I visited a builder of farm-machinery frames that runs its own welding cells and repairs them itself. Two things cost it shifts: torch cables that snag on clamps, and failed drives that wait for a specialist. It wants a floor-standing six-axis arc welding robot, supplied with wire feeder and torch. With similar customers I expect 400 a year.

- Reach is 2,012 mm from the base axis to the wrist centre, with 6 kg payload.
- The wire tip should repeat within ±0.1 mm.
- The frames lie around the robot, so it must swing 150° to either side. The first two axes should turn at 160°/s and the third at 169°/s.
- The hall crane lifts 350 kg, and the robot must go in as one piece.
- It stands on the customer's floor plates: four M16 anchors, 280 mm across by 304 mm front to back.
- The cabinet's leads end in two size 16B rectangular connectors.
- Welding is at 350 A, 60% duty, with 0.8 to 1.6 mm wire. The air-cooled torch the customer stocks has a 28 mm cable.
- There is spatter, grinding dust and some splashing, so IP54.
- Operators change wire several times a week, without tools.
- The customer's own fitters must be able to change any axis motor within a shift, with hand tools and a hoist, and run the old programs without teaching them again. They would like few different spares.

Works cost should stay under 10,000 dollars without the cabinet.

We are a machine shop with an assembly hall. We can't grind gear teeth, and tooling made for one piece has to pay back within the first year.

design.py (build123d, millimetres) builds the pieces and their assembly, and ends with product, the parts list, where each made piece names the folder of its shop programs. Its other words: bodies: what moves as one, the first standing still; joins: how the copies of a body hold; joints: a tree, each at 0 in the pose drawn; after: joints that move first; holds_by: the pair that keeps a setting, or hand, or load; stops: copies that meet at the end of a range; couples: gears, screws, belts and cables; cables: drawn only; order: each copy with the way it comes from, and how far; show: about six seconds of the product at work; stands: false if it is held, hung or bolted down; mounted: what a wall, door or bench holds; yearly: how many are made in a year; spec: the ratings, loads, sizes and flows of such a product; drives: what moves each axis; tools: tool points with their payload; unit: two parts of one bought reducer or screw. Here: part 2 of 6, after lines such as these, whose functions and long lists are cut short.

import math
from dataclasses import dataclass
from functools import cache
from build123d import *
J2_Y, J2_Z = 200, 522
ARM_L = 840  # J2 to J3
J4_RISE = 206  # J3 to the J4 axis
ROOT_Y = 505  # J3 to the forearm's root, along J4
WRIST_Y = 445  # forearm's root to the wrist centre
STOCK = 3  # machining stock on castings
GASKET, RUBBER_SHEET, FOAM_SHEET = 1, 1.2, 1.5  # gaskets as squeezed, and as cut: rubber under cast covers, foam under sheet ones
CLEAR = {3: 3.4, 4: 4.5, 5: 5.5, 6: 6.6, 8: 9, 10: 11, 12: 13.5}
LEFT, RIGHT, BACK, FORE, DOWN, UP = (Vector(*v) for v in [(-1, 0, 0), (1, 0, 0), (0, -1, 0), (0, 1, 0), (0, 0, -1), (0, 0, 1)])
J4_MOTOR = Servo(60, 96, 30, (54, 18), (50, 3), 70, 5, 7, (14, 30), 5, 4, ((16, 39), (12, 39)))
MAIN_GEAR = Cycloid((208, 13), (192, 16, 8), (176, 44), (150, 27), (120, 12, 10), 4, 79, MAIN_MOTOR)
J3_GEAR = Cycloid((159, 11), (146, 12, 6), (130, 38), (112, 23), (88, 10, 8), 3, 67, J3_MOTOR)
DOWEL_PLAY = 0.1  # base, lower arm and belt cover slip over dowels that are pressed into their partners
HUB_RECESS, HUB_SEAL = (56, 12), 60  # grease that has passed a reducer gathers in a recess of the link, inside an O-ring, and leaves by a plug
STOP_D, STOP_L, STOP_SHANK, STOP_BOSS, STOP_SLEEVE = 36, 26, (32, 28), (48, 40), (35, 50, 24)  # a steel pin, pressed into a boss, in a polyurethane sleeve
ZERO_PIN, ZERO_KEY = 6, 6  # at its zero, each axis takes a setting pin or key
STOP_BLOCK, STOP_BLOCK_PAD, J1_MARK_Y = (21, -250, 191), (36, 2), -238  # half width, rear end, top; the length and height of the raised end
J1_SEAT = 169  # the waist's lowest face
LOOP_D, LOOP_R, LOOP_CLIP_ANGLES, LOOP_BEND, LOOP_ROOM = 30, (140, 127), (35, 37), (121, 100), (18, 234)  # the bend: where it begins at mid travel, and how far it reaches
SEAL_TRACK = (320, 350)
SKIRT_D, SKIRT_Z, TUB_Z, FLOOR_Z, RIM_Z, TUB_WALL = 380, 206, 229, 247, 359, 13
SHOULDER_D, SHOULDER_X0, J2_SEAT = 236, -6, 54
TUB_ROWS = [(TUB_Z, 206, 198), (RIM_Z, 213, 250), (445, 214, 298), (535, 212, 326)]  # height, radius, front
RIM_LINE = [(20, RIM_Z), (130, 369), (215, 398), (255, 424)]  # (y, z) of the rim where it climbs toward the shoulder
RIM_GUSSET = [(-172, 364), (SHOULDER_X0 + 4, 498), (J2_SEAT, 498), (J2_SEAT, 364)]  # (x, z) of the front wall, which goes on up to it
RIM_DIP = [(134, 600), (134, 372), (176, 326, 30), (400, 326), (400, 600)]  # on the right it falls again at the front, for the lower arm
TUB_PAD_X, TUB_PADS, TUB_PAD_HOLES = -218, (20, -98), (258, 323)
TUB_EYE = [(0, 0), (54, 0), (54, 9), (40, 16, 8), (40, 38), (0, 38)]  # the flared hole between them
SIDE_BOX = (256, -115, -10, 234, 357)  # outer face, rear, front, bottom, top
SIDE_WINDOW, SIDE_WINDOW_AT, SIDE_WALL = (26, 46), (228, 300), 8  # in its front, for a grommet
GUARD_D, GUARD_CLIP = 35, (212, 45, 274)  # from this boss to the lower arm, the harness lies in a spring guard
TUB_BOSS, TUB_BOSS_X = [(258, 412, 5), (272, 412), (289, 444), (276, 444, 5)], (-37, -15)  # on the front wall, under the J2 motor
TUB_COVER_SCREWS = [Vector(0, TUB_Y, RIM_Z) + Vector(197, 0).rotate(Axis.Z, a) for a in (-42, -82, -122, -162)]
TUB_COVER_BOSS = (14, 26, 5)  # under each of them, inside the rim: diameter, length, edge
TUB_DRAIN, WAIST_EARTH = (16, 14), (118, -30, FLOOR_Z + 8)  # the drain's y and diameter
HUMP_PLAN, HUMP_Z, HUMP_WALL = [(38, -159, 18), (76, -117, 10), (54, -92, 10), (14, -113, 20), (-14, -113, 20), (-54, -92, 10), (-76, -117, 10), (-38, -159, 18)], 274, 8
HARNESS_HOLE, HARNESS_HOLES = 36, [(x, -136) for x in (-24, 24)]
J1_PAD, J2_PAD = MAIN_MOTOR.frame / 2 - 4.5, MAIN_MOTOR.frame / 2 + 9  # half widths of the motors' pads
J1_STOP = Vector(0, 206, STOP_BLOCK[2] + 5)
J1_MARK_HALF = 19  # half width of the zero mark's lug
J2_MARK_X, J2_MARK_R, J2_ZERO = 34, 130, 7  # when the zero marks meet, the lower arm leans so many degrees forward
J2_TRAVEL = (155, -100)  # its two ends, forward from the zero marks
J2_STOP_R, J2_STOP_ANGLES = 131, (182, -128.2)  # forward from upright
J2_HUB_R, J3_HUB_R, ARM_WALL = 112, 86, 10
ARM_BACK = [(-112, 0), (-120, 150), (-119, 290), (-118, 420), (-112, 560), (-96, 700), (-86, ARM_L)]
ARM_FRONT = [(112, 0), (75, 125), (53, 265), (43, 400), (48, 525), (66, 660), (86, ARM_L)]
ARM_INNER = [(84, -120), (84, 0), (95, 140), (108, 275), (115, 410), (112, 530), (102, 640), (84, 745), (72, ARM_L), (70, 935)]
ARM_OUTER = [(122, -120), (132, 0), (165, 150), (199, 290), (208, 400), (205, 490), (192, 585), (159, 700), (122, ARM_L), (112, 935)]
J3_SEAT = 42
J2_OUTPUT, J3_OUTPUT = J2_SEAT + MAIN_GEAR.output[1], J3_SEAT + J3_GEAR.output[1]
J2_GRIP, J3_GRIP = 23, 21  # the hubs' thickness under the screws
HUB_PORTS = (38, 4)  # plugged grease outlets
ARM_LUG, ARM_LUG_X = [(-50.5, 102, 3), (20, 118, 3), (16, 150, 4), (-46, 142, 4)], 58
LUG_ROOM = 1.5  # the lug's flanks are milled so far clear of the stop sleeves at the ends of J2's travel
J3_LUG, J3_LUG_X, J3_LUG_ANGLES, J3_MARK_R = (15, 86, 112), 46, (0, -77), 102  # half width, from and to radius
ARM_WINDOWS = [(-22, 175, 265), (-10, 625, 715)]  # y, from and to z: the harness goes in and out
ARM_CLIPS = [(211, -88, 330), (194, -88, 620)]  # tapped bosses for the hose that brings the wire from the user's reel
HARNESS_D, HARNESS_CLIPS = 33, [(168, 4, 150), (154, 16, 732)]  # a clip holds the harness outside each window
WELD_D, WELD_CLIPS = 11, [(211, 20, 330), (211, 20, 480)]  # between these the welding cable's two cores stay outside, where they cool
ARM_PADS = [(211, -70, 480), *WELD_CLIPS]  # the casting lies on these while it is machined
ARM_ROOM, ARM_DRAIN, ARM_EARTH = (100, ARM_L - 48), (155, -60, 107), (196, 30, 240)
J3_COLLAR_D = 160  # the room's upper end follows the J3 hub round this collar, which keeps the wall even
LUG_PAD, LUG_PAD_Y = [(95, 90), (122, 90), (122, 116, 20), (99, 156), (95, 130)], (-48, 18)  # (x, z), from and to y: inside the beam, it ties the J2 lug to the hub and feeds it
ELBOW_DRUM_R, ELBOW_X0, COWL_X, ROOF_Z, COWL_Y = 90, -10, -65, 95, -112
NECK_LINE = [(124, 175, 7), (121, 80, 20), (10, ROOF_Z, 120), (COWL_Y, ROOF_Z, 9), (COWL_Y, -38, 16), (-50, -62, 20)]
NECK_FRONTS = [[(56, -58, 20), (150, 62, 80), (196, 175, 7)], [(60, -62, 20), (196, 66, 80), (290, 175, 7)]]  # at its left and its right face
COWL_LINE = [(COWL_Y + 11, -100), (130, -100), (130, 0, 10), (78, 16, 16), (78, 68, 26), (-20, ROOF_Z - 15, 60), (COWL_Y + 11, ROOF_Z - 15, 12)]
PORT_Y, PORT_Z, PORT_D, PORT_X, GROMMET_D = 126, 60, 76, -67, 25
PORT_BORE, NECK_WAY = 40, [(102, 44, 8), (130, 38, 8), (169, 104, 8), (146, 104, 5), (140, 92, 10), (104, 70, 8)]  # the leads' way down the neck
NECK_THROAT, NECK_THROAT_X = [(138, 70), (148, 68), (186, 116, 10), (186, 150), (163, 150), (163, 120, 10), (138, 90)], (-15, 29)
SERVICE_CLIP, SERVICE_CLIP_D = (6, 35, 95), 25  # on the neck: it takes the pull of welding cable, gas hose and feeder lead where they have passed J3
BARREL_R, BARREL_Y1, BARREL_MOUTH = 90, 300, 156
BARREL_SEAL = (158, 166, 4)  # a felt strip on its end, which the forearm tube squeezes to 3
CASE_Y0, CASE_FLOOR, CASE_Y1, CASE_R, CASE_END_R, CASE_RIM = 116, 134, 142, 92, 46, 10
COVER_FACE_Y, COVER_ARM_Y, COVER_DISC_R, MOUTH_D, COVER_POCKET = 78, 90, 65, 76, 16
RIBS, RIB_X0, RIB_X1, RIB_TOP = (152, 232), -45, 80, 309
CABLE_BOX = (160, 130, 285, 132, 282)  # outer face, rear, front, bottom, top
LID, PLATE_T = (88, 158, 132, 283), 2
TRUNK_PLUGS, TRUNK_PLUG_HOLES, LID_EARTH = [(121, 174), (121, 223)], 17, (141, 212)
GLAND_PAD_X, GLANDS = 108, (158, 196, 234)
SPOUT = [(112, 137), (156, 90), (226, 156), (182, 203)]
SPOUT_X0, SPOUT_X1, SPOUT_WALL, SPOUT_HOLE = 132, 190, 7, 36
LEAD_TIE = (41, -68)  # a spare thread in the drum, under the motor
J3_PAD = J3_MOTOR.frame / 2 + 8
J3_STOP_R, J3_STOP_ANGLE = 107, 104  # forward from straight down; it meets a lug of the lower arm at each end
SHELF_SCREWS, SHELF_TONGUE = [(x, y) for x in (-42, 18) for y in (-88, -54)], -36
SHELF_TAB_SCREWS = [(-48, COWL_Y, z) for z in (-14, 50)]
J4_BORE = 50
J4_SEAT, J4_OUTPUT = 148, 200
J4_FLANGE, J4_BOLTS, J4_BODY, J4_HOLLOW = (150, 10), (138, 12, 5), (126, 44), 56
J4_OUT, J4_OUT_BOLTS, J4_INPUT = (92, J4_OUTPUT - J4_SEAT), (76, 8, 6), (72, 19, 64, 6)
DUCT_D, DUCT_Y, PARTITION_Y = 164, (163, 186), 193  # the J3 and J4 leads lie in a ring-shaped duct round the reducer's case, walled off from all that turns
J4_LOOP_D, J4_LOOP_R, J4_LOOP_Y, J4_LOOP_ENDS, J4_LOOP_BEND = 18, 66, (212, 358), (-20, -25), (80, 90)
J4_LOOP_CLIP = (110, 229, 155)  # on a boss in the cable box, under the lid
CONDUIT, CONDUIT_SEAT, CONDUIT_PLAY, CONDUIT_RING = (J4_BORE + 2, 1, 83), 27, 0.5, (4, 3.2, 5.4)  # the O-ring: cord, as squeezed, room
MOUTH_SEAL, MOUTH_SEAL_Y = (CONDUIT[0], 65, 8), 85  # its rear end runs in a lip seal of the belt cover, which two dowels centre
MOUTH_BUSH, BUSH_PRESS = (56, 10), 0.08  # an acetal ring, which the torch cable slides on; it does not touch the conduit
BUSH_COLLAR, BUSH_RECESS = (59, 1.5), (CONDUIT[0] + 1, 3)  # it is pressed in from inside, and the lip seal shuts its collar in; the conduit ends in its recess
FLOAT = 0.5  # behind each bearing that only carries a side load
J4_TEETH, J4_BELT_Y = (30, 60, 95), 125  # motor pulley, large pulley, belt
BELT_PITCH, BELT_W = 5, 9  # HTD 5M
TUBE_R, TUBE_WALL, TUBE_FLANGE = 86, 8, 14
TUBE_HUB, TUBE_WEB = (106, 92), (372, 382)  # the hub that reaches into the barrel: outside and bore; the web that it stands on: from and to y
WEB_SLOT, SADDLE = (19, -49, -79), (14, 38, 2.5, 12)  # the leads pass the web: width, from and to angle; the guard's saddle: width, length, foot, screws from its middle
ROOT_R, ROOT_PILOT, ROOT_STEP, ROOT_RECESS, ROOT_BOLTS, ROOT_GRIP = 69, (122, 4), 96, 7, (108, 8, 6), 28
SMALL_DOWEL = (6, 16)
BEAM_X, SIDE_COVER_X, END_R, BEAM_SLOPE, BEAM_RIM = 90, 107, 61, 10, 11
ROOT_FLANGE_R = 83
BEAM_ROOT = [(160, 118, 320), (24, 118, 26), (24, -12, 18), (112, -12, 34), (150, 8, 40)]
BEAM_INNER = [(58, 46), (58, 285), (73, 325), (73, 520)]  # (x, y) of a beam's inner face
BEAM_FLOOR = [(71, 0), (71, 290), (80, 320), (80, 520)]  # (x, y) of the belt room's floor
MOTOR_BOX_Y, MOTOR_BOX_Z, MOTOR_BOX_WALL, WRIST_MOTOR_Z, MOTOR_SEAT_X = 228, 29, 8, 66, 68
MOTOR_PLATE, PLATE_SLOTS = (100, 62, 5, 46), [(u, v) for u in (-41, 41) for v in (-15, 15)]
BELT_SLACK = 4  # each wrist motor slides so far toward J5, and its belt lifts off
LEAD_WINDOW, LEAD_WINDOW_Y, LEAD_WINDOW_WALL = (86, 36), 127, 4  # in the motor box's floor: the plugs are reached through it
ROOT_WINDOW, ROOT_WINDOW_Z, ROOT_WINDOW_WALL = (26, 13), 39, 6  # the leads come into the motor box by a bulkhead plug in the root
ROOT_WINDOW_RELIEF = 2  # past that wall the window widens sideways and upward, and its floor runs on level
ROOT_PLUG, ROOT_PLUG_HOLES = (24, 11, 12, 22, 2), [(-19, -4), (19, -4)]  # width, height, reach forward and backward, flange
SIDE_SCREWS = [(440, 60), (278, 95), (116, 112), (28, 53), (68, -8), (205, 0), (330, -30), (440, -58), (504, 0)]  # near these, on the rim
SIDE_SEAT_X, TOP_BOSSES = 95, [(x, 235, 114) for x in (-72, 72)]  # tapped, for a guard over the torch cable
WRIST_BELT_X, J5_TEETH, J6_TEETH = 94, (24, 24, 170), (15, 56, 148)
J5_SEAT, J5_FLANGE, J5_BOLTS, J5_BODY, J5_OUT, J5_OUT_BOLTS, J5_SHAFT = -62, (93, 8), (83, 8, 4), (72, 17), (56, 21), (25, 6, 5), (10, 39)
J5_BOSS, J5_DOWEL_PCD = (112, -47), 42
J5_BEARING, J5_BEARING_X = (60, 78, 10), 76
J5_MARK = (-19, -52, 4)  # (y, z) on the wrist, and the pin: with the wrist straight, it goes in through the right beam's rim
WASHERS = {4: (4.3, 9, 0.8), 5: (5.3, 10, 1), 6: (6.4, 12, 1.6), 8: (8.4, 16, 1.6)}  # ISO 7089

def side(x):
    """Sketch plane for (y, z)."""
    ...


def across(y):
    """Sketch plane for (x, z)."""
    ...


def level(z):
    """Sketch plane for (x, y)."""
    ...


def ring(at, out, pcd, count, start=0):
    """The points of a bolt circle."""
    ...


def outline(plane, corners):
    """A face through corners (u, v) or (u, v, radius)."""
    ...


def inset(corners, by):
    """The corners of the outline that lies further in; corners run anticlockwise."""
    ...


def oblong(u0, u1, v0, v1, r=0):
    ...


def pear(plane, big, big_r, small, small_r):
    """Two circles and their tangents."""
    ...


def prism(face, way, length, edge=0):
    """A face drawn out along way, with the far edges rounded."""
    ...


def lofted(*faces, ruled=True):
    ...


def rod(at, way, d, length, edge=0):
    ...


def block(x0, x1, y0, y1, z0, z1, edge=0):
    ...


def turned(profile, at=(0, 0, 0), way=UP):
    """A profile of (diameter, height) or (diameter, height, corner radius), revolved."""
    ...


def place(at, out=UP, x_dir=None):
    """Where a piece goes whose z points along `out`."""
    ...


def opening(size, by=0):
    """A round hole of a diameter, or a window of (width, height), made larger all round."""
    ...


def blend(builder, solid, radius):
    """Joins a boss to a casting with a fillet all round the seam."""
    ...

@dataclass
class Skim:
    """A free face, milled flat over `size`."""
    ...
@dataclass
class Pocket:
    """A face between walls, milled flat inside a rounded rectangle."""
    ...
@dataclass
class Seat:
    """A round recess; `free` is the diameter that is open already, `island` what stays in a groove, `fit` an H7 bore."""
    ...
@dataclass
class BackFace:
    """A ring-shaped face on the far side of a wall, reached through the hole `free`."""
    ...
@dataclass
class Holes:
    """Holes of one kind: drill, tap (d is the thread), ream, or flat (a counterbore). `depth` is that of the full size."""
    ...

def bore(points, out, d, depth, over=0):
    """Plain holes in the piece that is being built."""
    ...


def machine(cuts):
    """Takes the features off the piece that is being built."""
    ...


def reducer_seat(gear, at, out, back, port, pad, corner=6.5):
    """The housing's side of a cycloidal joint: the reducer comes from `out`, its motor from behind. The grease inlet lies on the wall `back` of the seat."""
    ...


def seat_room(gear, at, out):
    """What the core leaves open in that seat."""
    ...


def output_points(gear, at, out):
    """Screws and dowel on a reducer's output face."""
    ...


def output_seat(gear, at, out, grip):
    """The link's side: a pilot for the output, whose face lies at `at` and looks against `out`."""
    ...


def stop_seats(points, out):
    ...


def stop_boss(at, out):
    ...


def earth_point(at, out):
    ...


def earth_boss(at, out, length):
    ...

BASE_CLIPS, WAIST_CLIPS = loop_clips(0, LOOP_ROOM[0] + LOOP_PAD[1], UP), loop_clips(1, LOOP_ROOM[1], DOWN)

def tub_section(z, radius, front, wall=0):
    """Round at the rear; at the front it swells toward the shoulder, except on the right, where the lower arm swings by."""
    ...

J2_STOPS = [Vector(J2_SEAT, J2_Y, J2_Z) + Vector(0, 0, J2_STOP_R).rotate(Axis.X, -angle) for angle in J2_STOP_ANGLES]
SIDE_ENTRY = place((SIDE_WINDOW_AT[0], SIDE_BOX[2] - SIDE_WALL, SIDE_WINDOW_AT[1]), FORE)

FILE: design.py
@cache
def waist_casting():
    motor_x, motor_z = J2_SEAT - MAIN_GEAR.motor_at, J1_SEAT + MAIN_GEAR.motor_at
    box_x, box_y0, box_y1, box_z0, box_z1 = SIDE_BOX
    outside = lofted(*[tub_section(*row) for row in TUB_ROWS], ruled=False)
    inside = lofted(*[tub_section(*row, TUB_WALL) for row in TUB_ROWS], ruled=False) & block(-300, 300, -300, 400, FLOOR_Z, 600)
    with BuildSketch(side(-300)) as sky:
        with BuildLine():
            climb = Spline(*RIM_LINE, tangents=[(1, 0), (1, 0.75)])
            Polyline(climb @ 1, (400, RIM_LINE[-1][1]), (400, 600), (-300, 600), (-300, RIM_Z), climb @ 0)
        make_face()
    with BuildPart() as shoulder:
        extrude(outline(side(SHOULDER_X0), [(84, FLOOR_Z - 2), (330, FLOOR_Z - 2), (330, J2_Z), (84, J2_Z)]), J2_SEAT - SHOULDER_X0 - 1, RIGHT)
        add(lofted(*[tub_section(*row, TUB_WALL / 2) for row in TUB_ROWS], ruled=False), mode=Mode.INTERSECT)
        extrude(outline(side(SHOULDER_X0), oblong(100, 330, FLOOR_Z - 20, 392, 14)), 44, RIGHT, mode=Mode.SUBTRACT)
    with BuildPart() as waist:
        add(outside)
        # two pads for a wire reel, and the box that the harness leaves by
        for y in TUB_PADS:
            blend(waist, prism(outline(side(-165), oblong(y - 15, y + 15, TUB_PAD_HOLES[0] - 20, TUB_PAD_HOLES[1] + 24, 14.9)), LEFT, -165 - TUB_PAD_X, 5), 6)
        blend(waist, block(150, box_x, box_y0, box_y1, box_z0, box_z1, 9), 4)
        add(rod(GUARD_CLIP, LEFT, 22, 22))
        add(inside, mode=Mode.SUBTRACT)
        add(prism(sky.sketch.face(), RIGHT, 600) - prism(outline(across(J2_Y / 2), RIM_GUSSET), FORE, 250), mode=Mode.SUBTRACT)
        extrude(outline(side(J2_SEAT - 2), RIM_DIP), 250, RIGHT, mode=Mode.SUBTRACT)
        add(block(140, box_x - SIDE_WALL, box_y0 + SIDE_WALL, box_y1 - SIDE_WALL, FLOOR_Z, box_z1 - 9, 4), mode=Mode.SUBTRACT)
        extrude(SIDE_ENTRY * Pos(0, 0, -1) * opening(SIDE_WINDOW), SIDE_WALL + 6, FORE, mode=Mode.SUBTRACT)
        add([turned(TUB_EYE, (TUB_PAD_X, sum(TUB_PADS) / 2, 274), RIGHT), rod((230, TUB_DRAIN[0], FLOOR_Z + 5), LEFT, TUB_DRAIN[1], 45, 6)], mode=Mode.SUBTRACT)
        # skirt with the track of the drum's seal, reducer boss and motor pad
        add(turned([(SEAL_TRACK[0], TUB_Z + 1), (SEAL_TRACK[0], SKIRT_Z - STOCK), (SEAL_TRACK[1] - 10, SKIRT_Z - STOCK), (SEAL_TRACK[1] - 4, SKIRT_Z), (SKIRT_D, SKIRT_Z, 3), (SKIRT_D, TUB_Z + 1)]))
        add(turned([(0, J1_SEAT - STOCK), (MAIN_GEAR.flange[0] + 2, J1_SEAT - STOCK), (MAIN_GEAR.flange[0] + 2, TUB_Z + 1), (0, TUB_Z + 1)]))
        extrude(outline(level(FLOOR_Z - 1), oblong(-J1_PAD, J1_PAD, -J1_PAD, J1_PAD, 8)), motor_z + STOCK - FLOOR_Z + 1, UP)
        # zero mark at the rear, boss of the stop at the front
        add(block(-J1_MARK_HALF, J1_MARK_HALF, -258, -SKIRT_D / 2 + 8, SKIRT_Z - 1, TUB_Z + 13, 4))
        add([stop_boss(J1_STOP, DOWN), prism(pear(level(SKIRT_Z + 1), (0, 190), STOP_BOSS[0] / 2 + 6, (0, J1_STOP.Y), STOP_BOSS[0] / 2 + 5), UP, 34, 6)])
        add([earth_boss(WAIST_EARTH, UP, 12), prism(outline(side(TUB_BOSS_X[1]), TUB_BOSS), LEFT, TUB_BOSS_X[1] - TUB_BOSS_X[0], 3)])
        # shoulder: pedestal, housing, motor pad, zero mark and the bosses of the stops
        add(shoulder.part)
        add(rod((J2_SEAT + STOCK, J2_Y, J2_Z), LEFT, SHOULDER_D, J2_SEAT + STOCK - SHOULDER_X0, 5))
        blend(waist, prism(outline(side(SHOULDER_X0 + 1), oblong(J2_Y - J2_PAD, J2_Y + J2_PAD, J2_Z - J2_PAD, J2_Z + J2_PAD, 16)), LEFT, SHOULDER_X0 + 1 - motor_x + STOCK), 5)
        blend(waist, block(J2_MARK_X, J2_SEAT - 1, J2_Y - 28, J2_Y + 10, J2_Z + 105, J2_Z + 141, 4), 3.5)
        add([stop_boss(p, RIGHT) for p in J2_STOPS])
        for p in TUB_COVER_SCREWS:
            add(rod(p, DOWN, *TUB_COVER_BOSS))
        add([seat_room(MAIN_GEAR, (0, 0, J1_SEAT), DOWN), seat_room(MAIN_GEAR, (J2_SEAT, J2_Y, J2_Z), RIGHT)], mode=Mode.SUBTRACT)
        # the channel of the loops' upper legs, the bosses of their clips, and the hump
        add(turned([(MAIN_GEAR.flange[0] + 2, TUB_Z - 1), (SEAL_TRACK[0], TUB_Z - 1), (SEAL_TRACK[0], LOOP_ROOM[1], 2), (MAIN_GEAR.flange[0] + 2, LOOP_ROOM[1], 4)]), mode=Mode.SUBTRACT)
        add([rod(clip.position + UP, UP, 18, 18, 3) for clip in WAIST_CLIPS])
        add(prism(outline(level(FLOOR_Z - 1), inset(HUMP_PLAN, -HUMP_WALL)), UP, HUMP_Z + HUMP_WALL - FLOOR_Z + 1, 4))
        extrude(outline(level(LOOP_ROOM[1] - 1), HUMP_PLAN), HUMP_Z - LOOP_ROOM[1] + 1, UP, mode=Mode.SUBTRACT)
        bore([(x, y, HUMP_Z) for x, y in HARNESS_HOLES], DOWN, HARNESS_HOLE, HUMP_WALL)
    return waist.part.solid()


J1_CUTS = reducer_seat(MAIN_GEAR, (0, 0, J1_SEAT), DOWN, FLOOR_Z - J1_SEAT, LEFT, J1_PAD)
J2_CUTS = reducer_seat(MAIN_GEAR, (J2_SEAT, J2_Y, J2_Z), RIGHT, J2_SEAT - SHOULDER_X0, DOWN, J2_PAD, corner=14)
WAIST_CUTS = [
    *J1_CUTS, *J2_CUTS,
    Seat("seal track", (0, 0, SKIRT_Z), DOWN, SEAL_TRACK[1], 0, free=SEAL_TRACK[0], over=STOCK),
    *stop_seats([J1_STOP], DOWN), *stop_seats(J2_STOPS, RIGHT),
    Holes("cover screws", TUB_COVER_SCREWS, UP, "tap", 5, 12),
    Holes("reel pads", [(TUB_PAD_X, y, z) for y in TUB_PADS for z in TUB_PAD_HOLES], LEFT, "tap", 6, 12),
    *earth_point(WAIST_EARTH, UP),
    Holes("loop clip screws", [clip.position for clip in WAIST_CLIPS], DOWN, "tap", 6, 10),
    Holes("guard clip screw", [GUARD_CLIP], RIGHT, "tap", 6, 10),
    Holes("J1 zero mark", [(0, J1_MARK_Y, SKIRT_Z - 1)], DOWN, "ream", ZERO_PIN, TUB_Z - SKIRT_Z + 15, over=1),
    Holes("J2 zero mark", [(J2_SEAT - 1, J2_Y, J2_Z + J2_MARK_R)], RIGHT, "ream", ZERO_PIN, J2_SEAT - J2_MARK_X, over=1)]


def make_waist():
    with BuildPart() as waist:
        add(waist_casting())
        machine(WAIST_CUTS)
    return waist.part


# ---------------------------------------------------------------- lower arm


def arm_solid(wall=0):
    """The bowed beam: its side view cut by its front view."""
    with BuildSketch(side(0)) as flank:
        with BuildLine():
            back = Spline(*[(y + wall, z) for y, z in ARM_BACK], tangents=[(0, 1), (0, 1)])
            front = Spline(*[(y - wall, z) for y, z in ARM_FRONT], tangents=[(0, 1), (0, 1)])
            ThreePointArc(back @ 0, (0, wall - J2_HUB_R), front @ 0)
            ThreePointArc(back @ 1, (0, ARM_L + J3_HUB_R - wall), front @ 1)
        make_face()
    with BuildSketch(across(-150)) as front_view:
        with BuildLine():
            inner, outer = Spline(*[(x + wall, z) for x, z in ARM_INNER]), Spline(*[(x - wall, z) for x, z in ARM_OUTER])
            Line(inner @ 0, outer @ 0)
            Line(inner @ 1, outer @ 1)
        make_face()
    beam = (prism(flank.sketch.face(), RIGHT, 250) & prism(front_view.sketch.face(), FORE, 300)).solid()
    return beam.fillet(5 if wall else 7, [e for f in beam.faces().sort_by(SortBy.AREA)[-2:] for e in f.edges()])


HUBS = [(MAIN_GEAR, J2_OUTPUT, 0, J2_HUB_R, J2_GRIP), (J3_GEAR, J3_OUTPUT, ARM_L, J3_HUB_R, J3_GRIP)]


def arm_windows(to_x):
    return [prism(outline(side(128), oblong(y - 32, y + 32, z0, z1, 26)), RIGHT, to_x - 128) for y, z0, z1 in ARM_WINDOWS]


@cache
def arm_casting():
    with BuildPart() as room:
        add(arm_solid(ARM_WALL) & block(0, 250, -150, 150, *ARM_ROOM))
        add(rod((0, 0, ARM_L), RIGHT, J3_COLLAR_D, 250), mode=Mode.SUBTRACT)
        extrude(outline(across(LUG_PAD_Y[0]), LUG_PAD), LUG_PAD_Y[1] - LUG_PAD_Y[0], FORE, mode=Mode.SUBTRACT)
        add(arm_windows(218))
    with BuildPart() as arm:
        add(arm_solid())
        # the lugs are zero marks, and meet the stops
        blend(arm, prism(outline(side(105), ARM_LUG), LEFT, 105 - ARM_LUG_X, 3), 6)
        for gear, face, z, radius, grip in HUBS:
            add(rod((face - gear.pilot - STOCK, 0, z), RIGHT, 2 * radius - 18, 32))
        half, inner, outer = J3_LUG
        lug = prism(outline(side(105), oblong(-half, half, -outer, -inner, 4)), LEFT, 105 - J3_LUG_X, 3) + block(74, 105, 1 - half, half - 1, -inner - 4, 14 - inner)
        add([Pos(0, 0, ARM_L) * Rot(angle, 0, 0) * lug for angle in J3_LUG_ANGLES])
        for x, y, z in ARM_CLIPS + ARM_PADS:
            add(rod((x - 24, y, z), RIGHT, 24, 24, 4))
        add([earth_boss(ARM_EARTH, RIGHT, 16), *[rod((x - 12, y, z), RIGHT, 20, 12, 2) for x, y, z in HARNESS_CLIPS]])
        add(room.part, mode=Mode.SUBTRACT)
        for gear, face, z, radius, grip in HUBS:
            d = gear.output_bolts[0] + 3 * gear.output_bolts[2]
            add(turned([(0, grip + STOCK), (d, grip + STOCK, 4), (d + 6, 110), (0, 110)], (face, 0, z), RIGHT), mode=Mode.SUBTRACT)
            add(rod((face - 10, 0, z), RIGHT, HUB_RECESS[0], HUB_RECESS[1] + 10, 3), mode=Mode.SUBTRACT)
    return arm.part.solid()


def hub_cuts(gear, face, z, radius, grip):
    return [
        Holes("grease outlets", ring((face + grip + STOCK, 0, z), RIGHT, *HUB_PORTS, 45), RIGHT, "tap", 8, grip + STOCK - HUB_RECESS[1] + 3),
        Seat("hub face", (face - gear.pilot, 0, z), LEFT, 2 * radius - 16, 0, free=HUB_RECESS[0], over=STOCK),
        *output_seat(gear, (face, 0, z), LEFT, grip),
        Holes("screw seats", output_points(gear, (face + grip + STOCK, 0, z), LEFT)[0], RIGHT, "flat", 1.5 * gear.output_bolts[2] + 3, STOCK, over=1)]


J2_HUB_CUTS, J3_HUB_CUTS = (hub_cuts(*hub) for hub in HUBS)
STOPS_AT_LUG = [Vector(ARM_LUG_X, 0, J2_STOP_R).rotate(Axis.X, J2_ZERO + end - angle) for end, angle in zip(J2_TRAVEL, J2_STOP_ANGLES)]
ARM_CUTS = [
    *J2_HUB_CUTS, *J3_HUB_CUTS,
    *[Seat("stop flank", p, LEFT, STOP_SLEEVE[1] + 2 * LUG_ROOM, J2_SEAT + STOP_L - ARM_LUG_X, free=STOP_D, over=1) for p in STOPS_AT_LUG],
    Holes("zero marks", [Vector(ARM_LUG_X, 0, J2_MARK_R).rotate(Axis.X, J2_ZERO), (J3_LUG_X, 0, ARM_L - J3_MARK_R)], LEFT, "ream", ZERO_PIN, 12, over=1),
    Holes("clip screws", ARM_CLIPS, RIGHT, "tap", 6, 12), Holes("harness clip screws", HARNESS_CLIPS + WELD_CLIPS, RIGHT, "tap", 6, 9),
    *earth_point(ARM_EARTH, RIGHT), Holes("drain", [ARM_DRAIN], RIGHT, "drill", CLEAR[6], 15, over=1)]


def make_lower_arm():
    with BuildPart() as arm:
        add(arm_casting())
        machine(ARM_CUTS)
    return arm.part


# ---------------------------------------------------------------- elbow


def belt_span(small, large, teeth):
    """The distance between the pulleys of a toothed belt."""
    r1, r2 = (n * BELT_PITCH / (2 * math.pi) for n in (small, large))
    span = (teeth - (small + large) / 2) * BELT_PITCH / 2
    for _ in range(8):
        a = math.asin((r2 - r1) / span)
        span = (teeth * BELT_PITCH - r1 * (math.pi - 2 * a) - r2 * (math.pi + 2 * a)) / (2 * math.cos(a))
    return span


J4_MOTOR_X = -belt_span(*J4_TEETH)
BELT_COVER_SCREWS = [(J4_MOTOR_X - 39, J4_RISE), (-64, J4_RISE + 65), (-64, J4_RISE - 65), (46, J4_RISE + 71), (46, J4_RISE - 71)]
BELT_COVER_DOWELS, COVER_DOWEL = [(0, J4_RISE + v * (CASE_R - CASE_RIM / 2)) for v in (-1, 1)], (4, 10)
LID_SCREWS = [(x, y) for x in (LID[0] + 10, LID[1] - 10) for y in (LID[2] + 9, LID[3] - 10)]
LID_OPENING = oblong(LID[0] + 12, LID[1] - 11, LID[2] + 18, LID[3] - 36, 8)
PORT_SCREWS = ring((PORT_X, PORT_Y, PORT_Z), LEFT, PORT_D - 14, 4, 45)
J3_STOP = Vector(J3_SEAT, 0, 0) + Vector(0, 0, -J3_STOP_R).rotate(Axis.X, J3_STOP_ANGLE)


def on_j4(y, x=0):
    return Vector(x, y, J4_RISE)


def belt_case(y, by=0):
    """The outline of the J4 belt case."""
    return pear(across(y), (0, J4_RISE), CASE_R - by, (J4_MOTOR_X, J4_RISE), CASE_END_R - by)

@cache
def elbow_casting():
    box_x, box_y0, box_y1, box_z0, box_z1 = CABLE_BOX
    motor_x = J3_SEAT - J3_GEAR.motor_at
    with BuildPart() as neck:
        # the neck widens from its left face to the gusset under the barrel
        loft([outline(side(x), [*NECK_LINE, *front]) for x, front in zip((COWL_X, J3_SEAT - 1), NECK_FRONTS)], ruled=True)
        fillet(neck.faces().sort_by(Axis.X)[0].edges(), 6)
        # the cowl stands over the J3 motor and is open below it
        extrude(outline(side(COWL_X), COWL_LINE), ELBOW_X0 - COWL_X, RIGHT, mode=Mode.SUBTRACT)
        blend(neck, rod((COWL_X + 24, PORT_Y, PORT_Z), LEFT, PORT_D, COWL_X + 24 - PORT_X + STOCK), 3)
    with BuildPart() as elbow:
        add(rod(on_j4(CASE_Y0 - STOCK), FORE, 2 * BARREL_R, BARREL_Y1 - CASE_Y0 + 2 * STOCK))
        blend(elbow, neck.part.solid(), 8)
        for y in RIBS:
            blend(elbow, prism(outline(across(y - 9), [(RIB_X0 - 14, J4_RISE + 60), (RIB_X1, J4_RISE + 30), (RIB_X1, RIB_TOP, 4), (RIB_X0 + 4, RIB_TOP, 6)]), FORE, 18), 6)
        add(prism(belt_case(CASE_Y0 - STOCK), FORE, CASE_Y1 - 1 - CASE_Y0 + STOCK))
        extrude(outline(across(CASE_Y1 - 2), oblong(J4_MOTOR_X - 31, J4_MOTOR_X + 40, J4_RISE - 31, J4_RISE + 31, 6)), STOCK + 2, FORE)
        add(rod((J3_SEAT + STOCK, 0, 0), LEFT, 2 * ELBOW_DRUM_R, J3_SEAT + STOCK - ELBOW_X0 - 1))
        extrude(outline(side(ELBOW_X0 + 1), oblong(-J3_PAD, J3_PAD, -J3_PAD, J3_PAD, 12)), ELBOW_X0 + 1 - motor_x + STOCK, LEFT)
        extrude(outline(level(ROOF_Z - 2), oblong(COWL_X + 8, J3_SEAT - 6, COWL_Y + 9, SHELF_TONGUE - 2, 8)), STOCK + 2, UP)
        add(prism(outline(side(J3_SEAT - 1), oblong(-11, 11, -J3_LUG[2], 5 - ELBOW_DRUM_R, 4)), LEFT, 17, 3))  # zero mark of J3
        # the cable box on the right, with its gland pad and its spout
        add(prism(outline(level(box_z1 + STOCK), oblong(40, box_x, box_y0, box_y1, 12)), DOWN, box_z1 + STOCK - box_z0, 10))
        add(prism(outline(across(box_y0 + 1), oblong(GLAND_PAD_X - 18, GLAND_PAD_X + 18, GLANDS[0] - 20, GLANDS[-1] + 20, 8)), BACK, 6, 2))
        spout = prism(outline(side(SPOUT_X0), SPOUT), RIGHT, SPOUT_X1 - SPOUT_X0)
        add(spout.fillet(6, spout.edges()))
        # a rib at the barrel's end
        add(lofted(outline(across(BARREL_Y1 - 2), [(-86, J4_RISE + 22), (-62, J4_RISE + 60), (-84, J4_RISE + 62)]),
                   outline(across(BARREL_Y1 - 16), [(-86, J4_RISE + 22), (-62, J4_RISE + 60), (-80, J4_RISE + 58)])))
        # rooms: belt case, barrel, cable box, spout, and the way through the neck to the port
        extrude(belt_case(CASE_Y0 - STOCK, CASE_RIM), CASE_FLOOR - CASE_Y0 + STOCK, FORE, mode=Mode.SUBTRACT)
        add([rod((x, CASE_Y0 - STOCK, z), FORE, 13, CASE_FLOOR - CASE_Y0 + STOCK + 1) for x, z in BELT_COVER_SCREWS])
        bore(ring(on_j4(CASE_FLOOR, J4_MOTOR_X), BACK, J4_MOTOR.pcd, 4, 45), BACK, 9, 0, over=CASE_FLOOR - CASE_Y0 + STOCK)
        walls = [rod(on_j4(y0), FORE, 2 * BARREL_R, y1 - y0) for y0, y1 in ((CASE_FLOOR, DUCT_Y[0]), (DUCT_Y[1], PARTITION_Y))]
        add(block(45, box_x - 9, box_y0 + 16, box_y1 - 34, box_z0 + 9, box_z1 - 10, 6) - walls, mode=Mode.SUBTRACT)
        flange, seat = J4_FLANGE[0] + 2 - 2 * STOCK, J4_BODY[0] - 2 * STOCK
        add(turned([(0, CASE_FLOOR - 1), (flange, CASE_FLOOR - 1), (flange, J4_SEAT - STOCK), (seat, J4_SEAT - STOCK), (seat, DUCT_Y[0]), (DUCT_D, DUCT_Y[0], 4), (DUCT_D, DUCT_Y[1], 4), (seat, DUCT_Y[1]),
                    (seat, PARTITION_Y), (BARREL_MOUTH, PARTITION_Y, 4), (BARREL_MOUTH, 310), (0, 310)], on_j4(0), FORE), mode=Mode.SUBTRACT)
        add([rod(J4_LOOP_CLIP, DOWN, 18, J4_LOOP_CLIP[2] - box_z0 - 4), rod(SERVICE_CLIP, DOWN, 20, 12)])
        extrude(outline(level(box_z1 - 20), LID_OPENING), 30, UP, mode=Mode.SUBTRACT)
        extrude(outline(side(SPOUT_X0 + SPOUT_WALL), inset(SPOUT, SPOUT_WALL)), SPOUT_X1 - SPOUT_X0 - 2 * SPOUT_WALL, RIGHT, mode=Mode.SUBTRACT)
        add(rod(SPOUT_MOUTH - SPOUT_WAY * 5, SPOUT_WAY, SPOUT_HOLE, 20), mode=Mode.SUBTRACT)
        extrude(outline(side(COWL_X + 22), NECK_WAY), 72, RIGHT, mode=Mode.SUBTRACT)
        extrude(outline(side(NECK_THROAT_X[0]), NECK_THROAT), NECK_THROAT_X[1] - NECK_THROAT_X[0], RIGHT, mode=Mode.SUBTRACT)
        add(stop_boss(J3_STOP, RIGHT))
        add([rod((PORT_X - 10, PORT_Y, PORT_Z), RIGHT, PORT_BORE, 40), rod(on_j4(CASE_FLOOR - 2, J4_MOTOR_X), FORE, 44, 20), seat_room(J3_GEAR, (J3_SEAT, 0, 0), RIGHT)], mode=Mode.SUBTRACT)
    return elbow.part.solid()


SPOUT_WAY = LEFT.cross(Vector(0, *SPOUT[0]) - Vector(0, *SPOUT[1])).normalized()
SPOUT_MOUTH = Vector(SPOUT_X0 + SPOUT_X1, *[a + b for a, b in zip(*SPOUT[:2])]) / 2
J3_CUTS = reducer_seat(J3_GEAR, (J3_SEAT, 0, 0), RIGHT, J3_SEAT - ELBOW_X0, DOWN, J3_PAD)
ELBOW_JIG = [Holes("shelf tab screws", SHELF_TAB_SCREWS, BACK, "tap", 6, 13), Holes("clip screws", [J4_LOOP_CLIP, SERVICE_CLIP], UP, "tap", 6, 12)]
ELBOW_CUTS = [
    Pocket("shelf pad", ((COWL_X + J3_SEAT) / 2, (COWL_Y + SHELF_TONGUE) / 2, ROOF_Z), UP, (J3_SEAT - COWL_X, SHELF_TONGUE - COWL_Y + 4), over=STOCK),
    Holes("shelf screws", [(x, y, ROOF_Z) for x, y in SHELF_SCREWS], UP, "tap", 8, 18.5),
    Pocket("lid face", (LID[0] + 45, (LID[2] + LID[3]) / 2, CABLE_BOX[4]), UP, (94, LID[3] - LID[2] + 24), over=STOCK),
    Holes("lid screws", [(x, y, CABLE_BOX[4]) for x, y in LID_SCREWS], UP, "tap", 5, 8.5),
    *J3_CUTS,
    *stop_seats([J3_STOP], RIGHT),
    Holes("J3 zero mark", [(J3_SEAT - 1, 0, -J3_MARK_R)], RIGHT, "ream", ZERO_PIN, 18, over=1),
    Seat("port face", (PORT_X, PORT_Y, PORT_Z), LEFT, PORT_D + 4, 0, free=PORT_BORE, over=STOCK),
    Holes("lead tie screw", [(ELBOW_X0 + 1, *LEAD_TIE)], LEFT, "tap", 6, 10, over=1),
    Holes("port screws", PORT_SCREWS, LEFT, "tap", 4, 8.5),
    Pocket("J4 motor face", (J4_MOTOR_X + 31.5, CASE_Y1 + 11, J4_RISE), LEFT, (22, 90), over=64),
    Pocket("belt case face", on_j4(CASE_Y0, -38), BACK, (286, 2 * CASE_R + 3), corner=6.5, over=STOCK),
    Seat("J4 flange seat", on_j4(CASE_FLOOR), BACK, J4_FLANGE[0] + 2, J4_SEAT - CASE_FLOOR, free=J4_BODY[0] - 2 * STOCK),
    Seat("J4 reducer bore", on_j4(J4_SEAT), BACK, J4_BODY[0], PARTITION_Y - J4_SEAT + 1, free=J4_BODY[0] - 2 * STOCK, fit=True, lead=0.5),
    Holes("J4 reducer screws", ring(on_j4(J4_SEAT), BACK, *J4_BOLTS[:2], 15), BACK, "tap", J4_BOLTS[2], 12),
    Seat("J4 motor bore", on_j4(CASE_FLOOR, J4_MOTOR_X), BACK, J4_MOTOR.spigot[0] + 2, CASE_Y1 - CASE_FLOOR + 1, free=44),  # on M4 screws the motor slides 0.75 each way, to tension the belt
    Holes("J4 motor screws", ring(on_j4(CASE_FLOOR, J4_MOTOR_X), BACK, J4_MOTOR.pcd, 4, 45), BACK, "tap", 4, CASE_Y1 - CASE_FLOOR + 2),
    Holes("belt cover screws", [(x, CASE_Y0, z) for x, z in BELT_COVER_SCREWS], BACK, "tap", 5, 12),
    Holes("belt cover dowels", [(x, CASE_Y0, z) for x, z in BELT_COVER_DOWELS], BACK, "ream", COVER_DOWEL[0], COVER_DOWEL[1] / 2),
    Holes("gland seats", [(GLAND_PAD_X, CABLE_BOX[1] - 5, z) for z in GLANDS], BACK, "flat", 22, 1.5, over=1),
    Holes("gland plate screws", [(GLAND_PAD_X + u, CABLE_BOX[1] - 5, z) for u in (-11, 11) for z in (GLANDS[0] - 13, GLANDS[-1] + 13)], BACK, "tap", 3, 5, over=1),
    Seat("barrel end", on_j4(BARREL_Y1), FORE, 2 * BARREL_R + 4, 0, free=BARREL_MOUTH, over=STOCK),
    Pocket("J4 zero notch", on_j4(BARREL_Y1 - 7, BARREL_SEAL[1] / 2 + 6.5), FORE, (12, ZERO_KEY), corner=2.2, over=8)]


def make_elbow():
    with BuildPart() as elbow:
        add(elbow_casting())
        machine(ELBOW_JIG + ELBOW_CUTS)
    return elbow.part


LID_TAPS = [Holes("earth screw", [(*LID_EARTH, PLATE_T)], UP, "tap", 4, PLATE_T + 2)]


def make_lid():
    with BuildPart() as lid:
        extrude(outline(level(0), oblong(*LID, 9)), PLATE_T, UP)
        bore([(x, y, PLATE_T) for x, y in LID_SCREWS], UP, CLEAR[5], PLATE_T)
        bore([(x, y + dy, PLATE_T) for x, y in TRUNK_PLUGS for dy in (-TRUNK_PLUG_HOLES, TRUNK_PLUG_HOLES)], UP, CLEAR[3], PLATE_T)
        machine(LID_TAPS)
    return lid.part


def make_lid_gasket():
    """Washers lie in its holes, and the screws tighten on those."""
    with BuildPart() as gasket:
        extrude(outline(level(0), oblong(*LID, 9)), FOAM_SHEET, UP)
        extrude(outline(level(0), LID_OPENING), FOAM_SHEET, UP, mode=Mode.SUBTRACT)
        bore([(x, y, 0) for x, y in LID_SCREWS], DOWN, WASHERS[5][1], FOAM_SHEET)
    return gasket.part


def port_disc(t, hole):
    with BuildPart() as disc:
        add(rod((0, 0, 0), UP, PORT_D, t))
        bore(ring((0, 0, t), UP, PORT_D - 14, 4, 45), UP, CLEAR[4], t)
        bore([(0, 0, t)], UP, hole, t)
    return disc.part


def make_port_plate():
    return port_disc(PLATE_T, GROMMET_D)


def make_port_gasket():
    return port_disc(RUBBER_SHEET, 50)


# ---------------------------------------------------------------- J4 belt cover and forearm tube

BELT_COVER_Y, COVER_FLOOR, MOUTH_Y = CASE_Y0 - GASKET, COVER_FACE_Y + 6, COVER_FACE_Y - 3
SEAL_COLLAR, SEAL_COLLAR_Y = MOUTH_SEAL[1] + 11, MOUTH_SEAL_Y + MOUTH_SEAL[2]


def dish(wall):
    """A shallow dish, with a higher disc round the torch cable's mouth."""
    with BuildPart() as part:
        loft([belt_case(y, by + wall) for y, by in ((BELT_COVER_Y + STOCK, 0), (BELT_COVER_Y - 9, 0.6), (COVER_ARM_Y + wall, 20 - wall / 2))], ruled=True)
        add(turned([(0, COVER_FACE_Y + wall), (2 * COVER_DISC_R - wall, COVER_FACE_Y + wall, 3), (2 * (CASE_R - wall) - 5, BELT_COVER_Y - 10), (0, BELT_COVER_Y - 10)], on_j4(0), FORE))
    return part.part


@cache
def belt_cover_casting():
    with BuildPart() as room:
        add(dish(6))
        add([turned([(0, 0), (d, 0), (d + 3, -40), (0, -40)], (x, BELT_COVER_Y + STOCK, z), FORE) for spots, d in ((BELT_COVER_SCREWS, COVER_POCKET + 6), (BELT_COVER_DOWELS, 12)) for x, z in spots], mode=Mode.SUBTRACT)
    with BuildPart() as cover:
        add(dish(0))
        add(turned([(0, -1), (MOUTH_D + 1, -1), (MOUTH_D, 3, 1.5), (0, 3)], on_j4(COVER_FACE_Y), BACK))
        add(room.part, mode=Mode.SUBTRACT)
        # the collar of the lip seal
        add(rod(on_j4(COVER_FLOOR - 1), FORE, SEAL_COLLAR, SEAL_COLLAR_Y - COVER_FLOOR + 1))
        bore([on_j4(SEAL_COLLAR_Y)], FORE, J4_BORE - 2, SEAL_COLLAR_Y - COVER_FLOOR + 2)
    return cover.part.solid()


BELT_COVER_CUTS = [
    Skim("joint face", on_j4(BELT_COVER_Y, -38), FORE, (270, 2 * CASE_R + 2), over=STOCK),
    Holes("screws", [(x, BELT_COVER_Y, z) for x, z in BELT_COVER_SCREWS], FORE, "drill", CLEAR[5], 12),
    Holes("screw seats", [(x, BELT_COVER_Y - 30, z) for x, z in BELT_COVER_SCREWS], BACK, "flat", COVER_POCKET, 21),
    Holes("dowels", [(x, BELT_COVER_Y, z) for x, z in BELT_COVER_DOWELS], FORE, "ream", COVER_DOWEL[0] + DOWEL_PLAY, COVER_DOWEL[1] / 2),
    Seat("seal seat", on_j4(SEAL_COLLAR_Y), FORE, *MOUTH_SEAL[1:], free=J4_BORE - 2, fit=True, lead=0.5),
    Seat("bush collar", on_j4(MOUTH_SEAL_Y), FORE, BUSH_COLLAR[0] + 0.5, BUSH_COLLAR[1], free=J4_BORE - 2),
    Seat("mouth", on_j4(MOUTH_Y), BACK, *MOUTH_BUSH, fit=True, lead=0.5),
    Holes("guide screws", ring(on_j4(MOUTH_Y), BACK, MOUTH_D - 12, 4), BACK, "tap", 4, 6)]


def make_belt_cover():
    with BuildPart() as cover:
        add(belt_cover_casting())
        machine(BELT_COVER_CUTS)
    return cover.part


BUSH_SHOULDER, BUSH_FLOOR = MOUTH_BUSH[1] - BUSH_COLLAR[1], MOUTH_BUSH[1] - BUSH_RECESS[1]
MOUTH_BUSH_PROFILE = [
    (J4_BORE + 3.5, 0), (MOUTH_BUSH[0] - 0.4, 0), (MOUTH_BUSH[0] + BUSH_PRESS, 0.4), (MOUTH_BUSH[0] + BUSH_PRESS, BUSH_SHOULDER), (BUSH_COLLAR[0], BUSH_SHOULDER), (BUSH_COLLAR[0], MOUTH_BUSH[1]),
    (BUSH_RECESS[0], MOUTH_BUSH[1]), (BUSH_RECESS[0], BUSH_FLOOR), (J4_BORE, BUSH_FLOOR), (J4_BORE, 4), (J4_BORE + 1, 1.5)]


def make_mouth_bush():
    """Its flared bore keeps the torch cable off the cover and the conduit's edge."""
    with BuildPart() as bush:
        add(turned(MOUTH_BUSH_PROFILE))
    return bush.part


def make_belt_gasket():
    with BuildPart() as gasket:
        extrude(belt_case(0), RUBBER_SHEET, BACK)
        extrude(belt_case(0, CASE_RIM + 1), RUBBER_SHEET, BACK, mode=Mode.SUBTRACT)
        bore([(x, 0, z) for x, z in BELT_COVER_SCREWS], FORE, CLEAR[5], RUBBER_SHEET)
        bore([(x, 0, z) for x, z in BELT_COVER_DOWELS], FORE, CLEAR[4], RUBBER_SHEET)
    return gasket.part


def root_points(at):
    """Screws and dowel between the tube and the forearm."""
    return ring(at, FORE, *ROOT_BOLTS[:2], 22.5), ring(at, FORE, ROOT_BOLTS[0], 1)


def j4_output_points(at, out):
    return ring(at, out, *J4_OUT_BOLTS[:2], 22.5), ring(at, out, J4_OUT_BOLTS[0], 1)


TUBE_Y0, TUBE_RIM, TUBE_Y1, TUBE_BORE = J4_OUTPUT - 4, BARREL_Y1 + BARREL_SEAL[2] - 1, ROOT_Y + ROOT_PILOT[1], CONDUIT[0] + 3
TUBE_CORE, SADDLE_WAY = TUBE_BORE - 2 * STOCK, DOWN.rotate(Axis.Y, J4_LOOP_ENDS[1])
SADDLE_PLACE = place(SADDLE_WAY * J4_LOOP_R + FORE * TUBE_WEB[0], BACK, SADDLE_WAY)


@cache
def tube_casting():
    inner, floor, (hub, hub_bore), (width, start, end) = 2 * (TUBE_R - TUBE_WALL), J4_OUTPUT + TUBE_FLANGE + 2, TUBE_HUB, WEB_SLOT
    with BuildPart() as tube:
        add(turned([
            (TUBE_CORE, TUBE_Y0 - STOCK), (hub, TUBE_Y0 - STOCK), (hub, TUBE_WEB[0], 2), (inner, TUBE_WEB[0], 2), (inner, TUBE_RIM - STOCK), (2 * TUBE_R - 4, TUBE_RIM - STOCK), (2 * TUBE_R, TUBE_RIM + 2),
            (2 * TUBE_R, ROOT_Y - 3, 4), (ROOT_PILOT[0] + 2 * STOCK + 1, ROOT_Y - 2), (ROOT_PILOT[0] + 2 * STOCK, TUBE_Y1 + STOCK), (ROOT_STEP, TUBE_Y1 + STOCK), (ROOT_STEP, ROOT_Y - 18, 3),
            (inner, ROOT_Y - 18, 6), (inner, TUBE_WEB[1], 2), (hub_bore, TUBE_WEB[1], 6), (hub_bore, floor), (TUBE_CORE, floor)], way=FORE))
        with BuildSketch(across(TUBE_WEB[0])):
            SlotArc(Edge.make_circle(J4_LOOP_R, start_angle=-90 - start, end_angle=-90 - end), width)
        extrude(amount=TUBE_WEB[1] - TUBE_WEB[0], dir=FORE, mode=Mode.SUBTRACT)
    return tube.part.solid()


TUBE_JIG = [Holes("saddle screws", [(SADDLE_PLACE * Pos(0, v * SADDLE[3])).position for v in (-1, 1)], BACK, "tap", 4, TUBE_WEB[1] - TUBE_WEB[0] + 2)]
TUBE_CUTS = [
    Seat("rear face", (0, TUBE_Y0, 0), BACK, TUBE_HUB[0] + 4, 0, free=TUBE_CORE, over=STOCK),
    Seat("output pilot", (0, TUBE_Y0, 0), BACK, J4_OUT[0], J4_OUTPUT - TUBE_Y0, free=TUBE_CORE, fit=True, lead=0.5),
    Seat("conduit hole", (0, J4_OUTPUT, 0), BACK, TUBE_BORE, TUBE_FLANGE + 3, free=TUBE_CORE),
    Seat("conduit O-ring", (0, J4_OUTPUT, 0), BACK, CONDUIT[0] + 2 * CONDUIT_RING[1], CONDUIT_RING[2], free=TUBE_BORE, fit=True, lead=0.5),
    BackFace("seat of the output screws", (0, J4_OUTPUT + TUBE_FLANGE, 0), BACK, J4_OUT_BOLTS[0] + 14, TUBE_BORE),
    Seat("rim", (0, TUBE_RIM, 0), BACK, 2 * TUBE_R + 4, 0, free=2 * (TUBE_R - TUBE_WALL), over=STOCK),
    Pocket("J4 zero notch", (BARREL_SEAL[1] / 2 + 6.5, TUBE_RIM + 7, 0), BACK, (12, ZERO_KEY), corner=2.2, over=8),
    Holes("output screws", j4_output_points((0, J4_OUTPUT, 0), FORE)[0], BACK, "drill", CLEAR[6], TUBE_FLANGE + 1),
    Holes("output dowel", j4_output_points((0, J4_OUTPUT, 0), FORE)[1], BACK, "ream", SMALL_DOWEL[0], SMALL_DOWEL[1] / 2),
    Seat("front face", (0, TUBE_Y1, 0), FORE, ROOT_PILOT[0] + 12, 0, free=ROOT_STEP, over=STOCK),
    Seat("spigot", (0, TUBE_Y1, 0), FORE, ROOT_PILOT[0] + 44, ROOT_PILOT[1] + 1.5, island=ROOT_PILOT[0] - 0.1),
    Holes("root screws", root_points((0, TUBE_Y1, 0))[0], FORE, "tap", ROOT_BOLTS[2], 16),
    Holes("root dowel", root_points((0, TUBE_Y1, 0))[1], FORE, "ream", SMALL_DOWEL[0], SMALL_DOWEL[1] / 2)]


def make_tube():
    with BuildPart() as tube:
        add(tube_casting())
        machine(TUBE_JIG + TUBE_CUTS)
    return tube.part


def make_conduit():
    """Leads the torch cable from the belt cover to the forearm's root, and shuts the elbow off from the shop's air."""
    d, wall, start = CONDUIT
    with BuildPart() as tube:
        add(turned(oblong(d - 2 * wall, d, start, ROOT_Y + CONDUIT_SEAT)))
    return tube.part


# ---------------------------------------------------------------- forearm

J5_MOTOR_Y, J6_MOTOR_Y = (WRIST_Y - math.sqrt(belt_span(*teeth) ** 2 - WRIST_MOTOR_Z ** 2) for teeth in (J5_TEETH, J6_TEETH))
WRIST_MOTORS = [(LEFT, J5_MOTOR_Y, 1), (RIGHT, J6_MOTOR_Y, -1)]  # side of the belt, place, and the way that the plugs look along y


def beam_face(x, by=0):
    """The side view of a beam: round about J5, and rising to the motors at the root."""
    tip = [Vector(WRIST_Y, 0) + Vector(END_R, v).rotate(Axis.Z, -BEAM_SLOPE) for v in (-END_R - 3.5, END_R - 1)]
    return outline(side(x), inset([*BEAM_ROOT, *[(p.X, p.Y, END_R - 2) for p in tip]], by))


@cache
def side_screws():
    """(y, z) of the side covers' screws, in the middle of the rim."""
    rim = beam_face(0, BEAM_RIM / 2).outer_wire()
    return [tuple(round(v, 1) for v in rim.distance_to_with_closest_points((0, y, z))[1])[1:] for y, z in SIDE_SCREWS]


def on_j5(x):
    return Vector(x, WRIST_Y, 0)


def motor_windows(length):
    """Each wrist motor goes in from its belt's side, and its plugs through a notch."""
    return [prism(outline(side(out.X * 50), window), out, length) for out, y, way in WRIST_MOTORS for window in (
        oblong(y - 32, y + 31 + BELT_SLACK, WRIST_MOTOR_Z - 31.5, WRIST_MOTOR_Z + 31.5, 4), oblong(y - 20 + 20 * way, y + 20 + 20 * way, WRIST_MOTOR_Z - 9, WRIST_MOTOR_Z + 9, 4))]


@cache
def forearm_casting():
    root_wall = ROOT_PILOT[1] + ROOT_GRIP
    with BuildPart() as gap:
        extrude(outline(level(-100), [*[(x, y, 20 * (0 < k < 3)) for k, (x, y) in enumerate(BEAM_INNER)], *[(-x, y, 20 * (0 < k < 3)) for k, (x, y) in enumerate(BEAM_INNER[::-1])]]), 250, UP)
        extrude(outline(side(-80), oblong(0, MOTOR_BOX_Y, MOTOR_BOX_Z, 200, 8)), 160, RIGHT, mode=Mode.SUBTRACT)
    with BuildPart() as arm:
        extrude(beam_face(-BEAM_X - STOCK), 2 * (BEAM_X + STOCK), RIGHT)
        root = turned([(0, -STOCK), (2 * ROOT_R, -STOCK), (2 * ROOT_R, 13, 8), (2 * ROOT_FLANGE_R, 25.5, 4), (2 * ROOT_FLANGE_R, 47, 5), (0, 47)], way=FORE)
        blend(arm, root, 4)
        for p in TOP_BOSSES:
            blend(arm, turned([(0, -20), (41, -20), (14, 0, 4), (0, 0)], p), 4)
        add(gap.part - root, mode=Mode.SUBTRACT)
        add(rod(on_j5(-BEAM_X), RIGHT, J5_BOSS[0], BEAM_X + J5_BOSS[1], 3))
        for hand in (-1, 1):
            floor = outline(level(-100), [*[(hand * x, y) for x, y in BEAM_FLOOR], (hand * 100, 520), (hand * 100, 0)])
            add(prism(floor, UP, 250) & prism(beam_face(0, BEAM_RIM), RIGHT * hand, 100), mode=Mode.SUBTRACT)
        add(rod(on_j5(BEAM_INNER[-1][0] + 1), RIGHT, J5_BEARING[1] + 14, J5_BEARING_X + J5_BEARING[2] - BEAM_INNER[-1][0] - 1))
        # motor box, its windows, the way of the leads, and two holes that the driver reaches the top screws through
        add(prism(beam_face(-BEAM_INNER[0][0], MOTOR_BOX_WALL), RIGHT, 2 * BEAM_INNER[0][0]) & block(-70, 70, root_wall, MOTOR_BOX_Y - MOTOR_BOX_WALL, MOTOR_BOX_Z + 6, 130), mode=Mode.SUBTRACT)
        add(motor_windows(30), mode=Mode.SUBTRACT)
        for z, by in ((MOTOR_BOX_Z - 1, 0), (MOTOR_BOX_Z + LEAD_WINDOW_WALL, 3)):
            extrude(Pos(0, LEAD_WINDOW_Y, z) * opening(LEAD_WINDOW, by), 6, UP, mode=Mode.SUBTRACT)
        bore(ACCESS_HOLES, FORE, ACCESS_D, MOTOR_BOX_WALL + 1, over=1)
        add(turned([(0, root_wall), (130, root_wall, 3), (134, 48), (0, 48)], way=FORE) & block(-57, 57, 0, 60, -80, MOTOR_BOX_Z), mode=Mode.SUBTRACT)
        add(turned([(0, -STOCK), (J4_BORE - 4, -STOCK), (J4_BORE - 4, CONDUIT_SEAT - 2), (J4_BORE + 6, root_wall + 1), (0, root_wall + 1)], way=FORE), mode=Mode.SUBTRACT)
        for y, by, depth in ((-STOCK, 0, ROOT_RECESS + STOCK + ROOT_WINDOW_WALL + 1), (ROOT_RECESS + ROOT_WINDOW_WALL, ROOT_WINDOW_RELIEF, root_wall - ROOT_RECESS - ROOT_WINDOW_WALL + 1)):
            extrude(place((0, y, ROOT_WINDOW_Z + by), FORE) * opening(ROOT_WINDOW, by), depth, FORE, mode=Mode.SUBTRACT)
        add([turned([(0, -20), (J5_BODY[0] - 2 * STOCK, -20), (J5_BODY[0] - 2 * STOCK, STOCK), (J5_FLANGE[0] - 3, STOCK), (J5_FLANGE[0] - 3, 25), (0, 25)], on_j5(J5_SEAT), LEFT),
             rod(on_j5(60), RIGHT, J5_BEARING[1] - 5, 30)], mode=Mode.SUBTRACT)
    return arm.part.solid()


ACCESS_D, ACCESS_HOLES = 14, [p for p in root_points((0, MOTOR_BOX_Y, 0))[0] if p.Z > MOTOR_BOX_Z]


def plate_screws(out, y):
    return [Vector(out.X * MOTOR_SEAT_X, y + u, WRIST_MOTOR_Z + v) for u, v in PLATE_SLOTS]

FOREARM_CUTS = [
    Holes("guard screws", TOP_BOSSES, UP, "tap", 5, 8),
    *[cut for out, y, _ in WRIST_MOTORS for cut in (
        Skim("cover face", (out.X * BEAM_X, 265, 28), out, (490, 186), over=STOCK),
        Pocket("motor seat", (out.X * MOTOR_SEAT_X, y + BELT_SLACK / 2, WRIST_MOTOR_Z), out, (MOTOR_PLATE[1] + 6 + BELT_SLACK, MOTOR_PLATE[1] + 3), corner=7.5, over=STOCK),
        Pocket("seat of the plate's ears", (out.X * MOTOR_SEAT_X, y + BELT_SLACK / 2, WRIST_MOTOR_Z), out, (MOTOR_PLATE[0] + 4 + BELT_SLACK, MOTOR_PLATE[3] + 4), corner=7.5,
               over=BEAM_X - MOTOR_SEAT_X),
        Holes("plate screws", plate_screws(out, y), out, "tap", 5, 12),
        Holes("cover screws", [(out.X * BEAM_X, y, z) for y, z in side_screws()], out, "tap", 4, 9))],
    Seat("J5 flange seat", on_j5(J5_SEAT), LEFT, J5_FLANGE[0] + 3, 0, free=J5_BODY[0] - 2 * STOCK, over=BEAM_X + J5_SEAT),
    Seat("J5 reducer bore", on_j5(J5_SEAT), LEFT, J5_BODY[0], 16, free=J5_BODY[0] - 2 * STOCK, fit=True, lead=0.5),
    Holes("J5 reducer screws", ring(on_j5(J5_SEAT), LEFT, *J5_BOLTS[:2], 22.5), LEFT, "tap", 4, 10),
    Seat("J5 bearing", on_j5(J5_BEARING_X + J5_BEARING[2]), RIGHT, J5_BEARING[1] - 0.01, J5_BEARING[2] + FLOAT, free=J5_BEARING[1] - 5, fit=True, lead=0.5),
    Holes("J5 zero mark", [(BEAM_X, WRIST_Y - J5_MARK[1], J5_MARK[0])], RIGHT, "ream", J5_MARK[2], BEAM_X - BEAM_INNER[-1][0] + 1),
    Seat("root face", (0, 0, 0), BACK, 2 * ROOT_R + 4, 0, free=J4_BORE - 4, over=STOCK),
    Seat("root pilot", (0, 0, 0), BACK, *ROOT_PILOT, free=J4_BORE - 4, fit=True, lead=1),
    Seat("root step", (0, ROOT_PILOT[1], 0), BACK, ROOT_STEP, ROOT_RECESS - ROOT_PILOT[1], free=J4_BORE - 4),
    Seat("cable hole", (0, ROOT_RECESS, 0), BACK, J4_BORE, ROOT_GRIP - STOCK, free=J4_BORE - 4),
    Seat("conduit seat", (0, ROOT_RECESS, 0), BACK, CONDUIT[0] + CONDUIT_PLAY, CONDUIT_SEAT - ROOT_RECESS, free=J4_BORE, fit=True, lead=0.5),
    Holes("plug screws", [(x, ROOT_RECESS, ROOT_WINDOW_Z + z) for x, z in ROOT_PLUG_HOLES], BACK, "tap", 3, 7),
    Holes("root screws", root_points((0, ROOT_PILOT[1], 0))[0], BACK, "drill", CLEAR[6], ROOT_GRIP + 1),
    Holes("root dowel", root_points((0, ROOT_PILOT[1], 0))[1], BACK, "ream", SMALL_DOWEL[0], SMALL_DOWEL[1] / 2)]


def make_forearm():
    with BuildPart() as arm:
        add(forearm_casting())
        machine(FOREARM_CUTS)
    return arm.part


@cache
def side_cover_casting(hand):
    """A flat face with a wide chamfer, over the belt; hand is -1 on the left."""
    joint = BEAM_X + GASKET - STOCK
    with BuildPart() as cover:
        loft([beam_face(hand * x, by) for x, by in ((joint, -0.2), (SIDE_SEAT_X - 0.5, 0.1), (SIDE_COVER_X, 9))], ruled=True)
        loft([beam_face(hand * x, by) for x, by in ((joint, BEAM_RIM), (SIDE_COVER_X - 4, BEAM_RIM + 2))], ruled=True, mode=Mode.SUBTRACT)
    return cover.part.solid()
